We build ceramic charcoal grills and need a dial thermometer for their domed lids. It will be fitted at our works and sold as a spare.

1. Volume is 20,000 a year. The aim is a factory cost of €9 each, complete with fixings.
2. It shows the air temperature from 50 to 450 °C in 10 K steps, with a second scale in °F, both numbered. The 10 K marks are at least 2.5 mm apart, behind a window at least 60 mm across.
3. Readings are within 10 K after adjustment. No battery or wiring.
4. Long cooks run at 400 °C, with peaks of 450 °C.
5. It fits our lids: a 9 mm hole through a wall 10 to 25 mm thick. The outside is curved to a radius of 210 mm up and down and 450 mm across. Along the hole's axis, the highest point lies 5 mm below the hole.
6. The owner fits it by hand from inside the lid, without tools. Strong fingers (2.5 N m) must not crack the glaze or damage the thermometer.
7. It stays tight and upright through heating and cooling, and resists a twist of 1.5 N m when wiped.
8. It reaches 55 to 95 mm beyond the inner face of any of these lids.
9. Outside, it is at most 105 mm across and stands at most 35 mm proud of the lid.
10. It lives outdoors all year, from -20 °C, in rain. Smoke and water stay out of the window.
11. Once a year the owner checks it in boiling water and can correct it by at least 20 K either way with a small screwdriver, without opening it. The setting holds.
12. No paint, plating, fibre or grease on the cooking side.
13. It survives the lid being dropped shut.
14. It weighs at most 250 g, for small-packet post.

**Design reasoning**

**What the lid and the owner impose**

Fingers at 2.5 N m on an M8 thread pull 2.5 / (0.2 × 0.008) = 1560 N. Ordinary tightening, 1.2 N m, gives about 750 N. The lid slopes by 5/210 = 1.4° at the hole, so nothing flat beds evenly there. The sensing end sees 450 °C. I estimate up to 190 °C at the housing, still to be measured.

**1. Sense in the stem, and drive the pointer directly**

A flat bimetal spiral behind the dial would be simple, but it would read the head, which runs far cooler than the grill. A filled bulb with a pressure tube needs a gear train, which works against €9. I put a bimetal helix at the tip of a thin tube, with a shaft straight to the pointer.

The pointer sweeps 270° over 400 K. At the inner end of the Celsius ticks, radius 27.8 mm, 10 K is 6.75° or 3.3 mm. At -20 °C the pointer runs 47° below the first tick, inside the 90° gap, so it needs no stop.

Ticks alone, black on black, would give the owner no number to read. So figures 3 mm high stand at every 50 °C outside the ticks and at every 100 °F inside them, and all marks are filled white on the black dial.

**2. Get 270° from a coil that fits a 4 mm bore**

The strip is TB0965, 0.2 × 2 mm, wound to 3.6 mm outside. It has 10.25 free turns, 112 mm of strip. Plain strip bending gives 18.6e-6 × 400 × 112 / 0.2 = 4.2 rad, or 240°. The strip also curls across its width, which I estimate brings it to about 275°. This is the main risk: at 240°, and set right in boiling water, the top reading would be about 39 K low. First coils of each strip lot go through a furnace. If they turn only 240°, the helix must be redrawn with 10.25 × 270 / 240 = 11.5 free turns.

The helix runs dry, because grease would char. Its ends are welded to a plug at the tip and a collar on the 0.8 mm shaft.

**3. Keep the shaft in its bearings when the lid drops**

The shaft runs in 0.9 mm holes in a brass bush and in the plug. A knock can throw the hub 3.95 mm forward to the glass. The shaft stands 5.3 mm deep in the plug, so 1.35 mm stays inside, about 1 mm of it below the countersink. Backwards, it bottoms after 1.2 mm, before the pointer has crossed its 1.7 mm to the dial.

**4. Correct the dial, not the pointer**

A slipping pointer would mean opening the window. A case that turns on the stem needs a large running seal. Instead, a slotted 18-tooth pinion turns a 60-tooth plate behind the dial. One screw turn moves the dial 108°, or 160 K. The only moving seal is a small O-ring. A wave washer presses plate and dial against the bush flange with about 22 N, and this friction holds the setting. The screw is reached from behind, which suits a check made off the lid.

**5. Bed a casting on a curved, brittle lid**

The rear edge is shaped to the dome. If the edge carried everything, the 1.5 mm floor, at an estimated 1200 N/mm, would have to sink 1.3 mm at 1560 N. If the floor stood on a flat back, the slope would put the load on one spot.

So a hollowed foot, 16.6 mm across, stands 0.1 mm clear of the lid. The edge beds first with about 0.1 × 1200 = 120 N, then the foot takes the rest round the hole. The edge alone resists 120 × 0.3 × 0.045 = 1.6 N m.

The connector's D-shaped head fits the housing one way only, and a flat on its spigot clocks the case.

**6. Clamp by hand, and stay clamped hot**

M8 passes the 9 mm hole. A wing nut keeps spanners away from the ceramic. On a 25 mm lid the thread grows about 12e-6 × 25 × 375 = 0.11 mm more than the ceramic, enough to slacken a rigid stack. A disc spring fitted at 0.20 mm of squeeze keeps 0.09 mm. It is alloy 718, since ordinary spring steel relaxes at 400 °C. A rigid mica washer spreads 1560 N to about 4 MPa on average and sheds no fibre. It is flat, on an inner face that slopes, so the pressure there is uneven and has to be tested.

The connector's thinnest thread section, over the stem socket, is 14 mm²: 1560 / 14 = 112 MPa in tension when tightened cold. Twisting adds about 36 MPa of shear, making about 128 MPa combined, against a yield of about 205 for annealed 304. The hot case is still to be worked out.

**7. Hold size and mass down**

A 68 mm window gives an 80 mm bezel and a 92 mm housing. The dome falls away about 6 mm at the housing's upper edge, which leaves under 29 mm of height at the axis. Sinking the case into a cup in the housing uses 22.5 mm.

The housing is about 29 cm³: 78 g in aluminium A380. Zinc would add about 110 g and break the 250 g limit.

**Making 20,000 a year**

- Housing: die-cast, powder coated; 3° draft in mouth and cup, 8° flare on the skirt, and a flat on the rear edge for the gate.
- Case and bezel: drawn 304 sheet, 0.5 and 0.4 mm. Turning the case would cut a 30 g part from half a kilogram of bar.
- Dial: 0.6 mm aluminium, dished, with ticks and figures coined 0.18 mm deep; painted black, then white paint is wiped into the coined marks. Pointer: blanked aluminium. Toothed plate: stamped 0.5 mm brass.
- Connector: cold-headed 304 with rolled thread, then turned and bored.
- Reset screw: headed brass, hobbed. Bush, hub, plug and collar: turned.
- Stem and shaft: cut from stock tube and wire. Helix: wound, then stabilised at 470 °C.
- Gasket: moulded silicone.
- Bought: toughened glass 77 × 3, O-ring, clip, wave washer, mica washer, steel washer, disc spring, wing nut.

**Assembly**

1. Weld case and stem to the connector.
2. Weld collar to shaft, and helix to collar and plug; stabilise again.
3. Slide this element in from the tip and weld the plug.
4. Fit reset screw with O-ring, then its clip.
5. Add wave washer, toothed plate and dial; press in the bush.
6. Stake pointer to hub; crimp the hub on the shaft at a known temperature.
7. Stretch the gasket round the glass, lay it on the case and roll the bezel under the flange.
8. Push the head into the housing; add mica washer, steel washer, disc spring and nut.

**Check against the brief**

1. Cost: not costed, so €9 isn't shown; it takes quotes for the pieces and times for the six welds and the assembly. Direct drive, pressings, a casting and standard fixings serve it.
2. Marks 3.3 mm apart, window 68 mm, both scales numbered: met.
3. No battery: met. Within 10 K: to be tested, with the helix's sweep.
4. Heat: to be tested. Paint and powder must be 200 °C grades, with little margin.
5. Lid fit: met for the exact stated shape only, missed for the spread of fired lids; about 4 mm of thread is left on a 25 mm lid. The seat is sensitive: if the lid is 0.1 mm low under the foot, the floor comes near yield. A radius 2% too large does that: 0.02 × 45² / (2 × 210) = 0.1 mm. Before release the rear edge needs a softer seat, such as a silicone ring, sized from measured lids, and the twist sum (7) redone with it; it adds cost, must stand the lid's heat and must still let rain out. The model below doesn't have this seat.
6. Hand fitting: met. Safety at 2.5 N m: to be tested; I estimate 70 to 80 MPa in the casting against a yield of 160.
7. Tightness and twist: to be tested; 1.6 N m rests on assumed friction.
8. Reach: met, 67 mm on the thickest lid and 82 mm on the thinnest.
9. Size: met, 92 mm across and 29 mm proud.
10. Sealing: to be tested. The gasket's lips share their squeeze unevenly, and the sealed head builds pressure when hot: about 0.6 bar at 190 °C, or 250 N on the glass, which the rolled bezel must be shown to hold. Rain leaves the cup by a drain, then must seep out under the housing's edge; that edge needs a notch at its lowest point, which isn't in the model yet.
11. Correction: met, the dial turns fully round. Holding: to be tested.
12. Cooking side: met; bare stainless, alloy 718 and mica.
13. Dropped lid: to be tested. The shaft stays in its pivot.
14. Mass: met, 203 g.

Other trade-offs: the pointer clears the dial by only about 1.0 mm at 450 °C, the helix clears its tube by 0.2 mm a side when cold, the plug needs a second set-up, and a stainless nut on a stainless thread can gall. Grease is barred there and the nut comes off every year, so it needs another bare alloy, chosen by hot trials before release. Seen from more than about 5° off the dial's axis, the bezel starts to cover the Celsius figures nearest the eye; at about 20° it hides them, though their ticks still show. This stays open: both scales must move inward, since the ticks leave the figures no room to move alone, or the window must grow, for which the 105 mm limit leaves room.

design.py (build123d, millimetres) builds the pieces and their assembly, and ends with product, the parts list, where each made piece names the folder of its shop programs. Its other words: bodies: what moves as one, the first standing still; joins: how the copies of a body hold; joints: a tree, each at 0 in the pose drawn; holds_by: the pair that keeps a setting, or hand, or load; flexible: thin and springy; couples: gears, screws, belts and cables; order: each copy with the way it comes from, and how far; show: about six seconds of the product at work; stands: false if it is held, hung or bolted down; mounted: what a wall, door or bench holds; set: formed after fitting; flexes: a piece that bends as the hinge; yearly: how many are made in a year; spec: the ratings, loads, sizes and flows of such a product.

FILE: design.py
"""Bimetal dial thermometer for the lid of a ceramic grill, 50 to 450 C.

Each piece is built about z, which points out of the dial; +y is the top of the scale.
Levels (_Z) are measured from the crest of the bezel.
"""
from math import acos, cos, pi, radians, sin, tan

from build123d import *


# Bezel, window and gasket
BEZEL_D, WINDOW_D, BEZEL_T = 80, 68, 0.4
BEAD_R, LIP_R, BEAD_SLOPE = 2.4, 0.8, 60
ROLL_D, ROLL_R = 76, 0.8  # rear edge, rolled under the case flange
GLASS_D, GLASS_T = 77, 3
GASKET_T, GASKET_SQUEEZE, GASKET_R = 1.2, 0.25, 0.5
GASKET_FRONT_D, GASKET_REAR_D = 68.6, 73
SKIRT_D = BEZEL_D - 2 * BEZEL_T
LIP_Z = -(BEAD_R + LIP_R) * (1 - cos(radians(BEAD_SLOPE)))
GLASS_Z = LIP_Z - BEZEL_T - (GASKET_T - GASKET_SQUEEZE)
FLANGE_Z = GLASS_Z - GLASS_T - (GASKET_T - GASKET_SQUEEZE)

# Dial
DIAL_D, DIAL_T, DIAL_Z = 71.2, 0.6, -16
DISH_D, RING_D, RING_H, DISH_R = 51.4, 54.8, 3, 1.2
DIAL_HOLE = 6
BUMP_X, BUMP_H, BUMP_R, BUMP_BLEND = 7.6, 1, 1.8, 0.6
C_LOW, C_HIGH, C_STEP, C_BOLD, SWEEP = 50, 450, 10, 50, 270
F_LOW, F_HIGH, F_STEP, F_BOLD = 150, 850, 25, 50
C_TICK_R, C_TICK, C_BOLD_TICK = 27.8, (2, 0.5), (2, 0.9)  # inner end; length and width
F_TICK_R, F_TICK, F_BOLD_TICK = 25, (1.6, 0.4), (2.8, 0.4)  # outer end; length and width
TICK_DEPTH = 0.18  # coined
C_FIGURE_R, F_FIGURE_R = 31.6, 20.2  # middle of the figures
FIGURE_W, FIGURE_H, FIGURE_LINE, FIGURE_PITCH = 1.5, 2.6, 0.4, 2.4  # width and height between the middles of the lines
BARS = {"a": (0, 0.5), "b": (0.5, 0.25), "c": (0.5, -0.25), "d": (0, -0.5), "e": (-0.5, -0.25), "f": (-0.5, 0.25), "g": (0, 0)}
FIGURES = {"0": "abcdef", "1": "bc", "2": "abged", "3": "abgcd", "4": "fgbc", "5": "afgcd", "6": "afgedc", "7": "abc",
           "8": "abcdefg", "C": "afed", "F": "afge"}
C_COLD = 30  # where the pointer stands
C_FROST = -20  # there is no stop pin: in winter the pointer runs back this far

# Pointer and hub
POINTER_Z, POINTER_T = -10.9, 0.4
POINTER_L, TIP_W, TAIL_L, TAIL_W, TAIL_R, EYE_D = 28.5, 0.8, 14, 3.2, 0.2, 5.8
HUB_D, HUB_H, HUB_EDGE = 4.6, 1, 0.15
HUB_SHANK, EYE_HOLE = 2.4, 2.5
RIVET_D, RIVET_H, RIVET_BORE = 3.2, 0.4, 1.6  # hollow tail, staked over the pointer

# Reset: a slotted pinion turns the dial through a toothed plate
MODULE, PRESSURE_ANGLE, BACKLASH = 0.5, 20, 0.06  # backlash of each wheel
PLATE_TEETH, PLATE_T = 60, 0.5
CROWN_D, CROWN_H = 8, 0.8  # embossed seat of the dial; it sets the teeth within the face of the pinion
PEG_D, PEG_H = 1.35, 1.3  # embossed cones, which seat without play in the dial's bumps
PINION_TEETH, PINION_H = 18, 1.1
SCREW_D, SCREW_L, SCREW_HOLE, SLOT_W, SLOT_H = 4, 2.6, 4.15, 0.8, 0.8
ORING_D, ORING_CORD, ORING_GAP = 5, 1.5, 1.2  # squeezed by a fifth
SHOULDER_PLAY = 0.15  # the O-ring holds the screw against its clip
CLIP_GROOVE, CLIP_D, CLIP_T, CLIP_MOUTH, CLIP_PLAY = 3.2, 7, 0.6, 2.7, 0.05  # DIN 6799 3.2
WAVE_OD, WAVE_ID, WAVE_T, WAVE_H = 28, 20.3, 0.3, 1.3  # 1.8 high when free, 22 N as fitted
SCREW_Y = MODULE * (PLATE_TEETH + PINION_TEETH) / 2
PLATE_Z = DIAL_Z - DIAL_T - CROWN_H - PLATE_T

# Case
CASE_D, CASE_T, MOUTH_R = 72, 0.5, 1.5
FLANGE_D, FLOOR_R = 79, 1.5
BOSS_D, BOSS_FOOT_D, BOSS_H, BOSS_R, BOSS_FOOT_R = 17.4, 19.6, 0.7, 1.5, 1  # it centres the wave washer
FLOOR_Z = PLATE_Z - WAVE_H
ROLL_Z = FLANGE_Z - CASE_T - BEZEL_T

# Connector and bearing bush
THREAD_D, THREAD_PITCH, THREAD_L = 8, 1.25, 40  # ISO M8 for a 9 mm hole in a lid to 25 thick
HEAD_D, HEAD_FLAT, HEAD_H = 13, 5, 2.2  # the flat lets it into the surround one way only
SPIGOT_D, SPIGOT_FLAT, SPIGOT_H, SPIGOT_PLAY = 9, 3.7, 0.6, 0.05  # the flat clocks it in the case
JOURNAL_D, JOURNAL_EDGE = 5.85, 0.25  # it centres plate and dial before the bush goes in
RUN_OUT, NOSE_D, NOSE_L = 2.5, 6.4, 3  # end of the rolled thread, and plain weld nose
PASSAGE_D, SEAT_D, SEAT_L, SOCKET_L = 2.8, 3, 7, 12
DRILL_POINT = 118  # the cones in connector and bush funnel the shaft
BUSH_D, BUSH_H, BUSH_EDGE = 9, 1, 0.2
BUSH_SHANK, BUSH_SHANK_L = 3.02, 5  # knurled
BUSH_BORE, BUSH_BORE_L = 1.5, 4  # relief behind the bearing
HEAD_Z = FLOOR_Z + BOSS_H - CASE_T
JOURNAL_H = DIAL_Z - HEAD_Z

# Stem and sensing element
STEM_D, TIP_Z, TIP_H, TIP_R = 4.8, -114.5, 1.5, 0.8
STEM_BORE, SLIP, PLUG_L = 4, 0.1, 2
SHAFT_D, SHAFT_EDGE = 0.8, 0.2
BEARING_D, PIVOT_MOUTH = 0.9, 1.5
PIVOT_L = 6.5  # the shaft is still in it when a knock throws the hub against the glass
END_PLAY = 1.2  # the helix is 0.7 shorter at the top of the scale
WIRE_HOLE = 0.85  # hub and collar slide on the shaft; the hub is then crimped shut on it
STRIP_T, STRIP_W = 0.2, 2  # thermostat bimetal DIN 1715 TB0965, flexivity 18.6e-6 per K
HELIX_R, HELIX_PITCH = 1.7, 2.5
FREE_TURNS = 10.25
LAP_TURNS, ARBOR_D = 0.5, 3.15  # each end is welded along its whole lap, against a shoulder
PILOT_D, PILOT_L, TAPER_L = 2.4, 4.5, 0.65  # lead-in; it clears the free turns, whose bore is 2.96 when hot
COLLAR_D, COLLAR_H = 3.5, 0.8
HELIX_TURNS = FREE_TURNS + 2 * LAP_TURNS
ARBOR_L = LAP_TURNS * HELIX_PITCH
STEM_L = HEAD_Z - HEAD_H - THREAD_L - NOSE_L + SOCKET_L - (TIP_Z + TIP_H)
HELIX_Z = TIP_Z + TIP_H + PLUG_L
COLLAR_Z = HELIX_Z + HELIX_TURNS * HELIX_PITCH + STRIP_W
SHAFT_Z = HELIX_Z + PILOT_L - PIVOT_L + END_PLAY
SHAFT_L = POINTER_Z + HUB_H - SHAFT_Z

# Surround
FRONT_D, FRONT_Z, FRONT_R, MOUTH_D, FLARE = 85, -2.2, 0.8, 81.3, 8
LID_R_UP, LID_R_ACROSS, LID_Y, LID_Z = 210, 450, -5, -22.5  # the dome on which the rear edge beds, and its crown
WALL, WEB, DRAFT, CAST_R = 2.3, 2, 3, 0.8
LEDGE_Z, CUP_D, BACK_T = -8.3, 74.8, 1.5  # inner cup round the case; its floor gives like a spring
FOOT_D, FOOT_H = 16.6, 0.6  # boss behind the floor, hollowed to the dome: it bears all round the hole in the lid
FOOT_GAP = 0.1  # the rear edge beds first; the floor then springs this far, until the foot stands on the lid
PAD_D, PAD_H, KEY_PLAY, THREAD_HOLE, ACCESS_D = 16.6, 0.9, 0.2, 8.4, 11
DRAIN_D, DRAIN_Y = 3, -34  # lets rain out of the cup
LAND_Z = -28.4  # a flat at the top of the rear edge takes the gate
BACK_Z = LID_Z + FOOT_GAP + FOOT_H
FOOT_Z = LID_Z + FOOT_GAP - (FOOT_D / 2 - LID_Y) ** 2 / (2 * LID_R_UP)

# Mounting: washers, spring and nut are run up to the surround; in use the lid lies between it and the mica washer
WASHER_D, WASHER_HOLE, WASHER_T = 24, 8.4, 2  # ISO 7093 M8
MICA_T = 1  # keeps the steel washer off the ceramic
DISC_OD, DISC_ID, DISC_T = 16, 8.2, 0.9  # DIN 2093 A 16; it follows the thread, which grows 0.11 with heat
DISC_H = 1.05  # 1.25 high when free, 770 N as fitted
NUT_D, NUT_TOP_D, NUT_H = 13.5, 11, 5.5  # M8 wing nut, so that only fingers tighten it
WING_SPAN, WING_H, WING_T, WING_R = 31, 16, 3, 1.8
WASHER_Z = FOOT_Z - MICA_T - WASHER_T
AXIS_H = 46

UP = (Align.CENTER, Align.CENTER, Align.MIN)
DOWN = (Align.CENTER, Align.CENTER, Align.MAX)


def scale_angle(celsius):
    """Degrees from +x to the place of a temperature on the dial."""
    return 90 + SWEEP / 2 - SWEEP * (celsius - C_LOW) / (C_HIGH - C_LOW)


def figure_bars(texts):
    """Places and sizes of the bars that form squared figures; each text comes with its radius and angle."""
    level, upright = [], []
    for text, r, angle in texts:
        turn = Location((0, 0, 0), (0, 0, angle - 90))
        for i, figure in enumerate(text):
            shift = (i - (len(text) - 1) / 2) * FIGURE_PITCH
            for x, y in (BARS[bar] for bar in FIGURES[figure]):
                (upright if x else level).append(turn * Location((shift + x * FIGURE_W, r + y * FIGURE_H, 0)))
    return (level, (FIGURE_W + FIGURE_LINE, FIGURE_LINE)), (upright, (FIGURE_LINE, FIGURE_H / 2 + FIGURE_LINE))


def sheet_section(face_line, thickness):
    """The section of a round pressing, from its front face drawn outward."""
    back_line = face_line.offset_2d(thickness, side=Side.RIGHT, closed=False)
    starts, ends = (sorted((line @ 0, line @ 1), key=lambda p: (p - face_line @ 0).length) for line in (face_line, back_line))
    return Face(Wire([*face_line.edges(), *back_line.edges(), *map(Edge.make_line, starts, ends)]))


def gear_outline(teeth):
    """An involute spur wheel with a tooth on +x."""
    pitch_r, angle = MODULE * teeth / 2, radians(PRESSURE_ANGLE)
    flank = []
    for r in (pitch_r + MODULE * k for k in (-1.3, -0.5, 0, 0.5, 1)):
        roll = acos(min(pitch_r * cos(angle) / r, 1))
        half = (pi * MODULE / 2 - BACKLASH) / (2 * pitch_r) + tan(angle) - angle - tan(roll) + roll
        flank.append((r * cos(half), r * sin(half)))
    with BuildSketch() as wheel:
        Circle(pitch_r - 1.25 * MODULE)
        with PolarLocations(0, teeth):
            Polygon(*[(x, -y) for x, y in flank], *reversed(flank), align=None)
    return wheel.sketch


def d_section(d, flat):
    """A circle with one flat, which faces -y."""
    with BuildSketch() as section:
        Circle(d / 2)
        split(bisect_by=Plane.XZ.offset(flat), keep=Keep.BOTTOM)
    return section.sketch


def point_depth(d):
    """The length of a drill's point, up to the diameter d."""
    return d / 2 / tan(radians(DRILL_POINT / 2))


def lid_face():
    """A sector of the dome that shapes the surround's rear edge and foot."""
    axis, arc = Axis((0, 0, LID_Z - LID_R_ACROSS), (0, 1, 0)), 30
    with BuildPart() as lid:
        with BuildSketch(Plane.YZ):
            with Locations(Location((LID_Y, LID_Z - LID_R_UP), -90)):
                Circle(LID_R_UP)
        revolve(axis=axis, revolution_arc=arc)
    return lid.part.rotate(axis, -arc / 2)


def lid_foot():
    """The boss with which the surround's floor stands on the dome."""
    height = BACK_Z - FOOT_Z
    with BuildPart() as foot:
        with Locations((0, 0, BACK_Z)):
            Cone(FOOT_D / 2 - height, FOOT_D / 2 + height, 2 * height, align=DOWN)
        add(Pos(0, 0, FOOT_GAP) * lid_face(), mode=Mode.SUBTRACT)
    return foot.part


def make_surround():
    def outside(z):
        return FRONT_D / 2 + (FRONT_Z - z) * tan(radians(FLARE))

    def drafted(r, depth):
        return r - depth * tan(radians(DRAFT))

    floor_z, groove_z = BACK_Z + BACK_T, LEDGE_Z - WEB
    cup_r = drafted(CUP_D / 2, LEDGE_Z - floor_z)
    with BuildPart() as surround:
        with BuildSketch(Plane.XZ) as section:
            Polygon((0, BACK_Z), (drafted(cup_r + WEB, BACK_T), BACK_Z), (drafted(CUP_D / 2 + WEB, WEB), groove_z),
                    (outside(groove_z) - WALL, groove_z), (outside(LAND_Z) - WALL, LAND_Z), (outside(LAND_Z), LAND_Z),
                    (FRONT_D / 2, FRONT_Z), (MOUTH_D / 2, FRONT_Z), (drafted(MOUTH_D / 2, FRONT_Z - LEDGE_Z), LEDGE_Z),
                    (CUP_D / 2, LEDGE_Z), (cup_r, floor_z), (PAD_D / 2 + PAD_H, floor_z), (PAD_D / 2, floor_z + PAD_H),
                    (0, floor_z + PAD_H), align=None)
            fillet([v for v in section.vertices() if v.X > 1 and LAND_Z + 1 < v.Y < FRONT_Z - 1], CAST_R)
            fillet(section.vertices().group_by(Axis.Y)[-1], FRONT_R)
        revolve(axis=Axis.Z)
        add(lid_face(), mode=Mode.SUBTRACT)
        add(lid_foot())
        with BuildSketch(Plane.XY.offset(HEAD_Z - HEAD_H)):  # socket that keys the connector's head
            add(d_section(HEAD_D + 2 * KEY_PLAY, HEAD_FLAT + KEY_PLAY))
        extrude(amount=HEAD_H, taper=-DRAFT, mode=Mode.SUBTRACT)
        with BuildSketch(Plane.XY.offset(FOOT_Z)):  # hole for the thread
            Circle(THREAD_HOLE / 2)
        extrude(amount=floor_z - FOOT_Z, taper=-DRAFT, mode=Mode.SUBTRACT)
        with BuildSketch(Plane.XY.offset(BACK_Z)):  # holes for the reset screw and rain
            with Locations((0, SCREW_Y)):
                Circle(ACCESS_D / 2)
            with Locations((0, DRAIN_Y)):
                Circle(DRAIN_D / 2)
        extrude(amount=BACK_T, taper=-DRAFT, mode=Mode.SUBTRACT)
    return surround.part


def make_bezel():
    with BuildPart() as bezel:
        with BuildLine(mode=Mode.PRIVATE) as face:
            foot = (BEZEL_D / 2 - BEAD_R - (BEAD_R + LIP_R) * sin(radians(BEAD_SLOPE)), LIP_Z)
            Line((WINDOW_D / 2, LIP_Z), foot)
            cove = JernArc(foot, (1, 0), LIP_R, BEAD_SLOPE)
            bead = JernArc(cove @ 1, cove % 1, BEAD_R, -90 - BEAD_SLOPE)
            FilletPolyline(bead @ 1, (BEZEL_D / 2, ROLL_Z), (ROLL_D / 2, ROLL_Z), radius=ROLL_R)
        with BuildSketch(Plane.XZ):
            add(sheet_section(face.wire(), BEZEL_T))
        revolve(axis=Axis.Z)
    return bezel.part


def make_glass():
    with BuildPart() as glass:
        Cylinder(GLASS_D / 2, GLASS_T, align=DOWN)
    return glass.part


def make_gasket():
    with BuildPart() as gasket:
        with BuildSketch(Plane.XZ) as section:
            Polygon((GASKET_REAR_D / 2, -GLASS_T - GASKET_T), (SKIRT_D / 2, -GLASS_T - GASKET_T), (SKIRT_D / 2, GASKET_T),
                    (GASKET_FRONT_D / 2, GASKET_T), (GASKET_FRONT_D / 2, 0), (GLASS_D / 2, 0), (GLASS_D / 2, -GLASS_T),
                    (GASKET_REAR_D / 2, -GLASS_T), align=None)
            fillet(section.vertices().group_by(Axis.X)[-1], GASKET_R)
        revolve(axis=Axis.Z)
    return gasket.part


def make_case():
    depth = FLANGE_Z - FLOOR_Z
    with BuildPart() as case:
        with BuildLine(mode=Mode.PRIVATE) as face:
            FilletPolyline((0, BOSS_H), (BOSS_D / 2, BOSS_H), (BOSS_FOOT_D / 2, 0), (CASE_D / 2, 0), (CASE_D / 2, depth),
                           (FLANGE_D / 2, depth), radius=(BOSS_R, BOSS_FOOT_R, FLOOR_R, MOUTH_R))
        with BuildSketch(Plane.XZ):
            add(sheet_section(face.wire(), CASE_T))
        revolve(axis=Axis.Z)
        extrude(d_section(SPIGOT_D + 2 * SPIGOT_PLAY, SPIGOT_FLAT + SPIGOT_PLAY), BOSS_H, mode=Mode.SUBTRACT)
        with Locations((0, SCREW_Y)):
            Hole(SCREW_HOLE / 2)
    return case.part


def make_dial():
    with BuildPart() as dial:
        with BuildLine(mode=Mode.PRIVATE) as face:
            FilletPolyline((0, 0), (DISH_D / 2, 0), (RING_D / 2, RING_H), (DIAL_D / 2, RING_H), radius=DISH_R)
        with BuildSketch(Plane.XZ):
            add(sheet_section(face.wire(), DIAL_T))
        revolve(axis=Axis.Z)
        with Locations(*[(x, 0, BUMP_H - BUMP_R) for x in (-BUMP_X, BUMP_X)]):  # bumps that take the plate's pegs
            Sphere(BUMP_R)
            Sphere(BUMP_R - DIAL_T, mode=Mode.SUBTRACT)
        split(bisect_by=Plane.XY.offset(-DIAL_T))
        fillet([e for e in dial.edges().filter_by_position(Axis.Z, -0.01, 0.01) if e.radius < BUMP_R], BUMP_BLEND)
        Hole(DIAL_HOLE / 2)
        with BuildSketch(Plane.XY.offset(RING_H)):  # Celsius ticks and figures
            for c in range(C_LOW, C_HIGH + 1, C_STEP):
                with PolarLocations(C_TICK_R, 1, scale_angle(c)):
                    Rectangle(*(C_TICK if c % C_BOLD else C_BOLD_TICK), align=(Align.MIN, Align.CENTER))
            texts = [(str(c), C_FIGURE_R, scale_angle(c)) for c in range(C_LOW, C_HIGH + 1, C_BOLD)]
            for places, size in figure_bars([*texts, ("C", -C_FIGURE_R, 90)]):
                with Locations(*places):
                    Rectangle(*size)
        with BuildSketch():  # Fahrenheit ticks and figures
            for f in range(F_LOW, F_HIGH + 1, F_STEP):
                with PolarLocations(F_TICK_R, 1, scale_angle((f - 32) / 1.8)):
                    Rectangle(*(F_TICK if f % F_BOLD else F_BOLD_TICK), align=(Align.MAX, Align.CENTER))
            texts = [(str(f), F_FIGURE_R, scale_angle((f - 32) / 1.8)) for f in range(F_LOW + F_BOLD, F_HIGH, 2 * F_BOLD)]
            for places, size in figure_bars([*texts, ("F", -F_FIGURE_R, 90)]):
                with Locations(*places):
                    Rectangle(*size)
        extrude(amount=-TICK_DEPTH, mode=Mode.SUBTRACT)
    return dial.part


def make_toothed_plate():
    with BuildPart() as plate:
        extrude(gear_outline(PLATE_TEETH), PLATE_T)
        for x, d, h in (0, CROWN_D, CROWN_H), (-BUMP_X, PEG_D, PEG_H), (BUMP_X, PEG_D, PEG_H):  # embosses
            with Locations((x, 0, PLATE_T)):
                Cone(d / 2 + h, d / 2, h, align=UP)
            with Locations((x, 0)):
                Cone(d / 2 + h, d / 2, h, align=UP, mode=Mode.SUBTRACT)
        Hole(DIAL_HOLE / 2)
    return plate.part


def make_reset_screw():
    with BuildPart() as screw:
        with BuildSketch(Plane.XY.offset(ORING_GAP)):
            add(gear_outline(PINION_TEETH))
        extrude(amount=PINION_H)
        with Locations((0, 0, ORING_GAP)):
            Cylinder(ORING_D / 2, ORING_GAP - SHOULDER_PLAY, align=DOWN)
            Cylinder(SCREW_D / 2, ORING_GAP + SCREW_L, align=DOWN)
        with BuildSketch(Plane.XY.offset(-CASE_T + CLIP_PLAY)):  # groove for the clip
            Circle(SCREW_D)
            Circle(CLIP_GROOVE / 2, mode=Mode.SUBTRACT)
        extrude(amount=-CLIP_T - CLIP_PLAY, mode=Mode.SUBTRACT)
        with Locations((0, 0, -SCREW_L)):
            Box(2 * SCREW_D, SLOT_W, SLOT_H, align=UP, mode=Mode.SUBTRACT)
    return screw.part


def make_pointer():
    with BuildPart() as pointer:
        with BuildSketch() as blade:
            tip = POINTER_L - TIP_W / 2
            Polygon((-TAIL_L, -TAIL_W / 2), (tip, -TIP_W / 2), (tip, TIP_W / 2), (-TAIL_L, TAIL_W / 2), align=None)
            fillet(blade.vertices().group_by(Axis.X)[0], TAIL_R)
            with Locations((tip, 0)):
                Circle(TIP_W / 2)
            Circle(EYE_D / 2)
        extrude(amount=-POINTER_T)
        Hole(EYE_HOLE / 2)
    return pointer.part


def make_hub():
    with BuildPart() as hub:
        Cylinder(HUB_D / 2, HUB_H, align=UP)
        chamfer(hub.edges().sort_by(Axis.Z)[-1], HUB_EDGE)
        Cylinder(HUB_SHANK / 2, POINTER_T, align=DOWN)
        with Locations((0, 0, -POINTER_T)):
            Cylinder(RIVET_D / 2, RIVET_H, align=DOWN)
            Cylinder(RIVET_BORE / 2, RIVET_H, align=DOWN, mode=Mode.SUBTRACT)
        Hole(SHAFT_D / 2)
    return hub.part


def make_bush():
    with BuildPart() as bush:
        Cylinder(BUSH_D / 2, BUSH_H, align=UP)
        Cylinder(BUSH_SHANK / 2, BUSH_SHANK_L, align=DOWN)
        rims = bush.edges().filter_by(GeomType.CIRCLE).sort_by(Axis.Z)
        chamfer([rims[0], rims[-1]], BUSH_EDGE)
        Hole(BEARING_D / 2)
        with Locations((0, 0, BUSH_BORE_L - BUSH_SHANK_L)):
            Cylinder(BUSH_BORE / 2, BUSH_BORE_L, align=DOWN, mode=Mode.SUBTRACT)
            Cone(BUSH_BORE / 2, 0, point_depth(BUSH_BORE), align=UP, mode=Mode.SUBTRACT)
    return bush.part

def make_connector():
    end, lead, socket_d = -HEAD_H - THREAD_L, (THREAD_D - NOSE_D) / 2, STEM_D + SLIP
    with BuildPart() as connector:
        with BuildSketch(Plane.XZ):
            Polygon((0, end - NOSE_L), (NOSE_D / 2, end - NOSE_L), (NOSE_D / 2, end), (THREAD_D / 2, end + lead),
                    (THREAD_D / 2, 0), (JOURNAL_D / 2, 0), (JOURNAL_D / 2, JOURNAL_H), (0, JOURNAL_H), align=None)
        revolve(axis=Axis.Z)
        chamfer(connector.edges().sort_by(Axis.Z)[-1], JOURNAL_EDGE)
        extrude(d_section(HEAD_D, HEAD_FLAT), -HEAD_H)
        extrude(d_section(SPIGOT_D, SPIGOT_FLAT), SPIGOT_H)
        Hole(PASSAGE_D / 2)
        with Locations((0, 0, JOURNAL_H)):
            Hole(SEAT_D / 2, SEAT_L)
        with Locations((0, 0, end - NOSE_L + SOCKET_L)):  # socket of the stem
            Cylinder(socket_d / 2, SOCKET_L, align=DOWN, mode=Mode.SUBTRACT)
            Cone(socket_d / 2, 0, point_depth(socket_d), align=UP, mode=Mode.SUBTRACT)
    return connector.part


def make_stem():
    with BuildPart() as stem:
        Cylinder(STEM_D / 2, STEM_L, align=UP)
        Hole(STEM_BORE / 2)
    return stem.part


def make_plug():
    with BuildPart() as plug:
        Cylinder(STEM_D / 2, TIP_H, align=DOWN)
        fillet(plug.edges().sort_by(Axis.Z)[0], TIP_R)
        Cylinder((STEM_BORE - SLIP) / 2, PLUG_L, align=UP)
        with Locations((0, 0, PLUG_L)):
            Cylinder(ARBOR_D / 2, ARBOR_L, align=UP)
            Cylinder(PILOT_D / 2, PILOT_L, align=UP)
        with Locations((0, 0, PLUG_L + ARBOR_L)):
            Cone(ARBOR_D / 2, PILOT_D / 2, TAPER_L, align=UP)
        with Locations((0, 0, PLUG_L + PILOT_L)):
            CounterSinkHole(BEARING_D / 2, PIVOT_MOUTH / 2, PIVOT_L, 90)
    return plug.part


def make_helix():
    """Left-handed, with the layer that grows more outside: heat winds it tighter and turns the pointer clockwise."""
    with BuildPart() as helix:
        with BuildLine():
            Helix(HELIX_PITCH, HELIX_TURNS * HELIX_PITCH, HELIX_R, center=(0, 0, STRIP_W / 2), lefthand=True)
        with BuildSketch(Plane.XZ):
            with Locations((HELIX_R, STRIP_W / 2)):
                Rectangle(STRIP_T, STRIP_W)
        sweep(is_frenet=True)
    return helix.part


def make_collar():
    with BuildPart() as collar:
        Cylinder(COLLAR_D / 2, COLLAR_H, align=UP)
        Cylinder(ARBOR_D / 2, ARBOR_L, align=DOWN)
        with Locations((0, 0, -ARBOR_L)):
            Cone(PILOT_D / 2, ARBOR_D / 2, TAPER_L, align=DOWN)
        Hole(WIRE_HOLE / 2)
    return collar.part


def make_shaft():
    with BuildPart() as shaft:
        Cylinder(SHAFT_D / 2, SHAFT_L, align=UP)
        chamfer(shaft.edges().filter_by(GeomType.CIRCLE), SHAFT_EDGE)
    return shaft.part

def make_wave_washer():
    rise = (WAVE_H - WAVE_T) / 2
    turns = [radians(a) for a in range(0, 360, 10)]
    rims = [Edge.make_spline([(d / 2 * cos(a), d / 2 * sin(a), rise + rise * cos(3 * a)) for a in turns], periodic=True)
            for d in (WAVE_ID, WAVE_OD)]
    with BuildPart() as washer:
        extrude(Face.make_surface_from_curves(*rims), amount=WAVE_T, dir=(0, 0, 1))
    return washer.part


def make_o_ring():
    with BuildPart() as ring:
        Torus((ORING_D + ORING_CORD) / 2, ORING_CORD / 2)
    return ring.part


def make_clip():
    with BuildPart() as clip:
        with BuildSketch():
            Circle(CLIP_D / 2)
            Circle(CLIP_GROOVE / 2, mode=Mode.SUBTRACT)
            Rectangle(CLIP_D, CLIP_MOUTH, align=(Align.MIN, Align.CENTER), mode=Mode.SUBTRACT)
        extrude(amount=CLIP_T)
    return clip.part


def make_washer():
    with BuildPart() as washer:
        Cylinder(WASHER_D / 2, WASHER_T, align=UP)
        Hole(WASHER_HOLE / 2)
    return washer.part


def make_mica_washer():
    with BuildPart() as washer:
        Cylinder(WASHER_D / 2, MICA_T, align=UP)
        Hole(WASHER_HOLE / 2)
    return washer.part


def make_disc_spring():
    """The outer edge bears on the steel washer, the inner edge on the nut."""
    with BuildPart() as spring:
        with BuildSketch(Plane.XZ):
            Polygon((DISC_OD / 2, 0), (DISC_ID / 2, DISC_T - DISC_H), (DISC_ID / 2, -DISC_H), (DISC_OD / 2, -DISC_T), align=None)
        revolve(axis=Axis.Z)
    return spring.part


def make_nut():
    with BuildPart() as nut:
        with BuildSketch(Plane.XZ) as wings:
            Polygon((0, -NUT_H / 4), (0, -NUT_H), (NUT_TOP_D / 2, -NUT_H), (WING_SPAN / 3, -WING_H), (WING_SPAN / 2, -WING_H),
                    (WING_SPAN / 2, -0.6 * WING_H), (0.3 * WING_SPAN, -NUT_H / 4), align=None)
            fillet([v for v in wings.vertices() if v.Y < -NUT_H - 1], WING_R)
            mirror(about=Plane.YZ)
        extrude(amount=WING_T / 2, both=True)
        Cone(NUT_TOP_D / 2, NUT_D / 2, NUT_H, align=DOWN)
        Hole(THREAD_D / 2)
    return nut.part


def at(z, y=0, turn=0):
    """A place on the gauge, whose dial faces -y."""
    return Location((0, 0, AXIS_H), (90, 0, 0)) * Location((0, y, z), (0, 0, turn))


if __name__ == "__main__":
    assembly = Compound(children=[
        at(0) * make_surround(),  # Surround-1
        at(0) * make_bezel(),  # Bezel-1
        at(GLASS_Z) * make_glass(),  # Glass-1
        at(GLASS_Z) * make_gasket(),  # Gasket-1
        at(FLOOR_Z) * make_case(),  # Case-1
        at(DIAL_Z) * make_dial(),  # Dial-1
        at(PLATE_Z) * make_toothed_plate(),  # Toothed plate-1
        at(FLOOR_Z) * make_wave_washer(),  # Wave washer-1
        at(FLOOR_Z, SCREW_Y) * make_reset_screw(),  # Reset screw-1
        at(FLOOR_Z + ORING_GAP / 2, SCREW_Y) * make_o_ring(),  # O-ring-1
        at(FLOOR_Z - CASE_T - CLIP_T, SCREW_Y) * make_clip(),  # Clip-1
        at(POINTER_Z, turn=scale_angle(C_COLD)) * make_pointer(),  # Pointer-1
        at(POINTER_Z) * make_hub(),  # Hub-1
        at(DIAL_Z) * make_bush(),  # Bush-1
        at(HEAD_Z) * make_connector(),  # Connector-1
        at(TIP_Z + TIP_H) * make_stem(),  # Stem-1
        at(TIP_Z + TIP_H) * make_plug(),  # Plug-1
        at(HELIX_Z) * make_helix(),  # Helix-1
        at(COLLAR_Z) * make_collar(),  # Collar-1
        at(SHAFT_Z) * make_shaft(),  # Shaft-1
        at(FOOT_Z - MICA_T) * make_mica_washer(),  # Mica washer-1
        at(WASHER_Z) * make_washer(),  # Washer-1
        at(WASHER_Z) * make_disc_spring(),  # Disc spring-1
        at(WASHER_Z - DISC_H) * make_nut(),  # Nut-1
    ])

FRONT, REAR = [0, -1, 0], [0, 1, 0]
FULL_SCALE = scale_angle(C_COLD) - scale_angle(C_HIGH)
FROST = scale_angle(C_COLD) - scale_angle(C_FROST)
BOILING = scale_angle(C_COLD) - scale_angle(100)

product = {
    "name": "Grill lid thermometer",
    "yearly": 20000,
    "pieces": {
        "Surround": {"folder": "surround", "material": "aluminium A380", "finish": "#3a404a paint"},  # fine-textured powder
        "Bezel": {"folder": "bezel", "material": "stainless steel 304", "finish": "polished stainless steel", "set": True},
        "Gasket": {"folder": "gasket", "material": "silicone", "finish": "black rubber"},
        "Case": {"folder": "case", "material": "stainless steel 304", "finish": "stainless steel"},
        "Dial": {"folder": "dial", "material": "aluminium 3003-H14", "finish": "black paint"},  # coined marks filled white
        "Toothed plate": {"folder": "toothed_plate", "material": "brass C260", "finish": "brass"},
        "Reset screw": {"folder": "reset_screw", "material": "brass C260", "finish": "nickel"},
        "Pointer": {"folder": "pointer", "material": "aluminium 5052-H32", "finish": "#e3201f paint"},
        "Hub": {"folder": "hub", "material": "brass C260", "finish": "nickel", "set": True},
        "Bush": {"folder": "bush", "material": "brass C360", "finish": "nickel"},
        "Connector": {"folder": "connector", "material": "stainless steel 304", "finish": "stainless steel",
                      "threads": [{"male": True, "d": THREAD_D, "pitch": THREAD_PITCH,
                                   "from": [0, 0, -HEAD_H - RUN_OUT], "to": [0, 0, -HEAD_H - THREAD_L]}]},
        "Stem": {"folder": "stem", "material": "stainless steel 304", "finish": "stainless steel"},
        "Plug": {"folder": "plug", "material": "stainless steel 304", "finish": "stainless steel"},
        # FeNi20Mn6 outside, bonded to FeNi46 inside
        "Helix": {"folder": "helix", "material": "thermostat bimetal TB0965", "finish": "bright steel", "flexible": True},
        "Collar": {"folder": "collar", "material": "stainless steel 304", "finish": "stainless steel"},
        "Shaft": {"folder": "shaft", "material": "stainless steel 304", "finish": "stainless steel"},
        "Glass": {"bought": "toughened glass disc 77 x 3", "material": "glass", "finish": "clear", "grams": 35},
        "Wave washer": {"bought": "wave spring washer 20 x 28 x 0.3, 1.8 high, stainless", "material": "stainless spring steel 301",
                        "finish": "stainless steel", "grams": 0.7, "flexible": True},
        "O-ring": {"bought": "silicone O-ring 5 x 1.5", "material": "silicone", "finish": "red rubber", "grams": 0.04},
        "Clip": {"bought": "DIN6799 3.2", "material": "stainless spring steel 301", "finish": "stainless steel"},
        "Washer": {"bought": "large washer ISO7093 M8, 24 x 2, stainless A2", "material": "stainless steel 304",
                   "finish": "stainless steel", "grams": 6.2},
        "Mica washer": {"bought": "rigid mica washer 8.4 x 24 x 1, phlogopite, 700 C", "material": "mica",
                        "finish": "grey mica", "grams": 0.9},
        "Disc spring": {"bought": "disc spring DIN 2093 A, 16 x 8.2 x 0.9, 1.25 high, alloy 718, 600 C",
                        "material": "nickel alloy 718", "finish": "bright steel", "grams": 1.1},
        "Nut": {"bought": "wing nut, American form, M8, span 31, stainless A2", "material": "stainless steel 304",
                "finish": "stainless steel", "grams": 7,
                "threads": [{"male": False, "d": THREAD_D, "pitch": THREAD_PITCH, "from": [0, 0, 0], "to": [0, 0, -NUT_H]}]},
    },
    "bodies": {
        "frame": ["Case-1"],
        "needle": ["Shaft-1", "Collar-1", "Hub-1", "Pointer-1"],
        "scale": ["Dial-1", "Toothed plate-1"],
        "screw": ["Reset screw-1", "Clip-1"],
    },
    "joins": [
        ["Connector-1", "Case-1", "weld"],  # laser seam round the head
        ["Stem-1", "Connector-1", "weld"],  # laser seam
        ["Plug-1", "Stem-1", "weld"],  # laser seam
        ["Helix-1", "Plug-1", "weld"],  # laser seam along the whole lap
        ["Helix-1", "Collar-1", "weld"],  # laser seam along the whole lap
        ["Collar-1", "Shaft-1", "weld"],  # laser spot on the lap
        ["Bush-1", "Connector-1", "press"],  # knurled, pressed home on the end of the journal
        ["Hub-1", "Shaft-1", "crimp"],  # ring punch against a fork under the hub, at a known temperature
        ["Hub-1", "Pointer-1", "stake"],
        ["Bezel-1", "Case-1", "crimp"],  # rolled under the flange
        ["Clip-1", "Reset screw-1", "snap"],
    ],
    "joints": [
        {"name": "reading", "type": "hinge", "on": "frame", "moves": "needle", "at": [0, -COLLAR_Z, AXIS_H], "axis": REAR,
         "range": [FROST, FULL_SCALE], "flexes": "Helix-1", "holds_by": "load"},  # heat curls the helix; no stop ends the range
        {"name": "reset", "type": "hinge", "on": "frame", "moves": "screw", "at": [0, -FLOOR_Z, AXIS_H + SCREW_Y], "axis": REAR,
         "holds_by": ["O-ring-1", "Reset screw-1"]},
        {"name": "zero", "type": "hinge", "on": "frame", "moves": "scale", "at": [0, -DIAL_Z, AXIS_H], "axis": REAR,
         "holds_by": ["Wave washer-1", "Toothed plate-1"]},
    ],
    "couples": [{"follows": "zero", "drive": "reset", "ratio": -PINION_TEETH / PLATE_TEETH,
                 "between": ["Toothed plate-1", "Reset screw-1"]}],
    "order": [
        {"put": ["Connector-1"]},
        {"put": ["Case-1"], "from": FRONT, "travel": 20},
        {"put": ["Stem-1"], "from": REAR, "travel": 20},
        {"group": "element", "steps": [
            {"put": ["Shaft-1"]},
            {"put": ["Collar-1"], "from": REAR, "travel": 35},
            {"put": ["Helix-1"], "from": REAR, "travel": 35},
            {"put": ["Plug-1"], "from": REAR, "travel": 10}]},
        {"put": ["@element"], "from": REAR, "travel": 110},
        {"group": "pinion", "steps": [
            {"put": ["Reset screw-1"]},
            {"put": ["O-ring-1"], "from": REAR, "travel": 10}]},
        {"put": ["@pinion"], "from": FRONT, "travel": 20},
        {"put": ["Clip-1"], "from": [-1, 0, 0], "travel": 10},
        {"put": ["Wave washer-1"], "from": FRONT, "travel": 20},
        {"put": ["Toothed plate-1"], "from": FRONT, "travel": 20},
        {"put": ["Dial-1"], "from": FRONT, "travel": 20},
        {"put": ["Bush-1"], "from": FRONT, "travel": 20},
        {"group": "hand", "steps": [
            {"put": ["Pointer-1"]},
            {"put": ["Hub-1"], "from": FRONT, "travel": 10}]},
        {"put": ["@hand"], "from": FRONT, "travel": 20},
        {"group": "window", "steps": [
            {"put": ["Glass-1"]},
            {"put": ["Gasket-1"], "from": FRONT, "travel": 10}]},  # it is stretched over the edge of the glass
        {"put": ["@window"], "from": FRONT, "travel": 20},
        {"put": ["Bezel-1"], "from": FRONT, "travel": 20},
        {"put": ["Surround-1"], "from": REAR, "travel": 120},
        {"put": ["Mica washer-1"], "from": REAR, "travel": 100},
        {"put": ["Washer-1"], "from": REAR, "travel": 100},
        {"put": ["Disc spring-1"], "from": REAR, "travel": 100},
        {"put": ["Nut-1"], "from": REAR, "travel": 100},
    ],
    "show": [
        {"move": {"reading": BOILING}, "seconds": 1},
        {"move": {"reset": 45}, "seconds": 0.6},
        {"move": {"reset": 0}, "seconds": 0.6},
        {"move": {"reading": FULL_SCALE}, "seconds": 2.5},
        {"move": {"reading": 0}, "seconds": 1.5},
    ],
    "stands": False,
    "mounted": ["Surround-1"],  # the lid is clamped between the surround and the mica washer
    "spec": {"size": [92, -TIP_Z, 92], "grams": 203, "mates": [["Connector-1", "M8"]], "hot": {"Stem-1": C_HIGH},
             "loads": [{"on": "Nut-1", "newtons": 1560, "way": REAR}],  # the wing nut at 2.5 N m, all that fingers give
             "work": [{"drive": "reset", "by": "hand", "out": "zero", "travel": 360 * PINION_TEETH / PLATE_TEETH}]},  # with a screwdriver
}
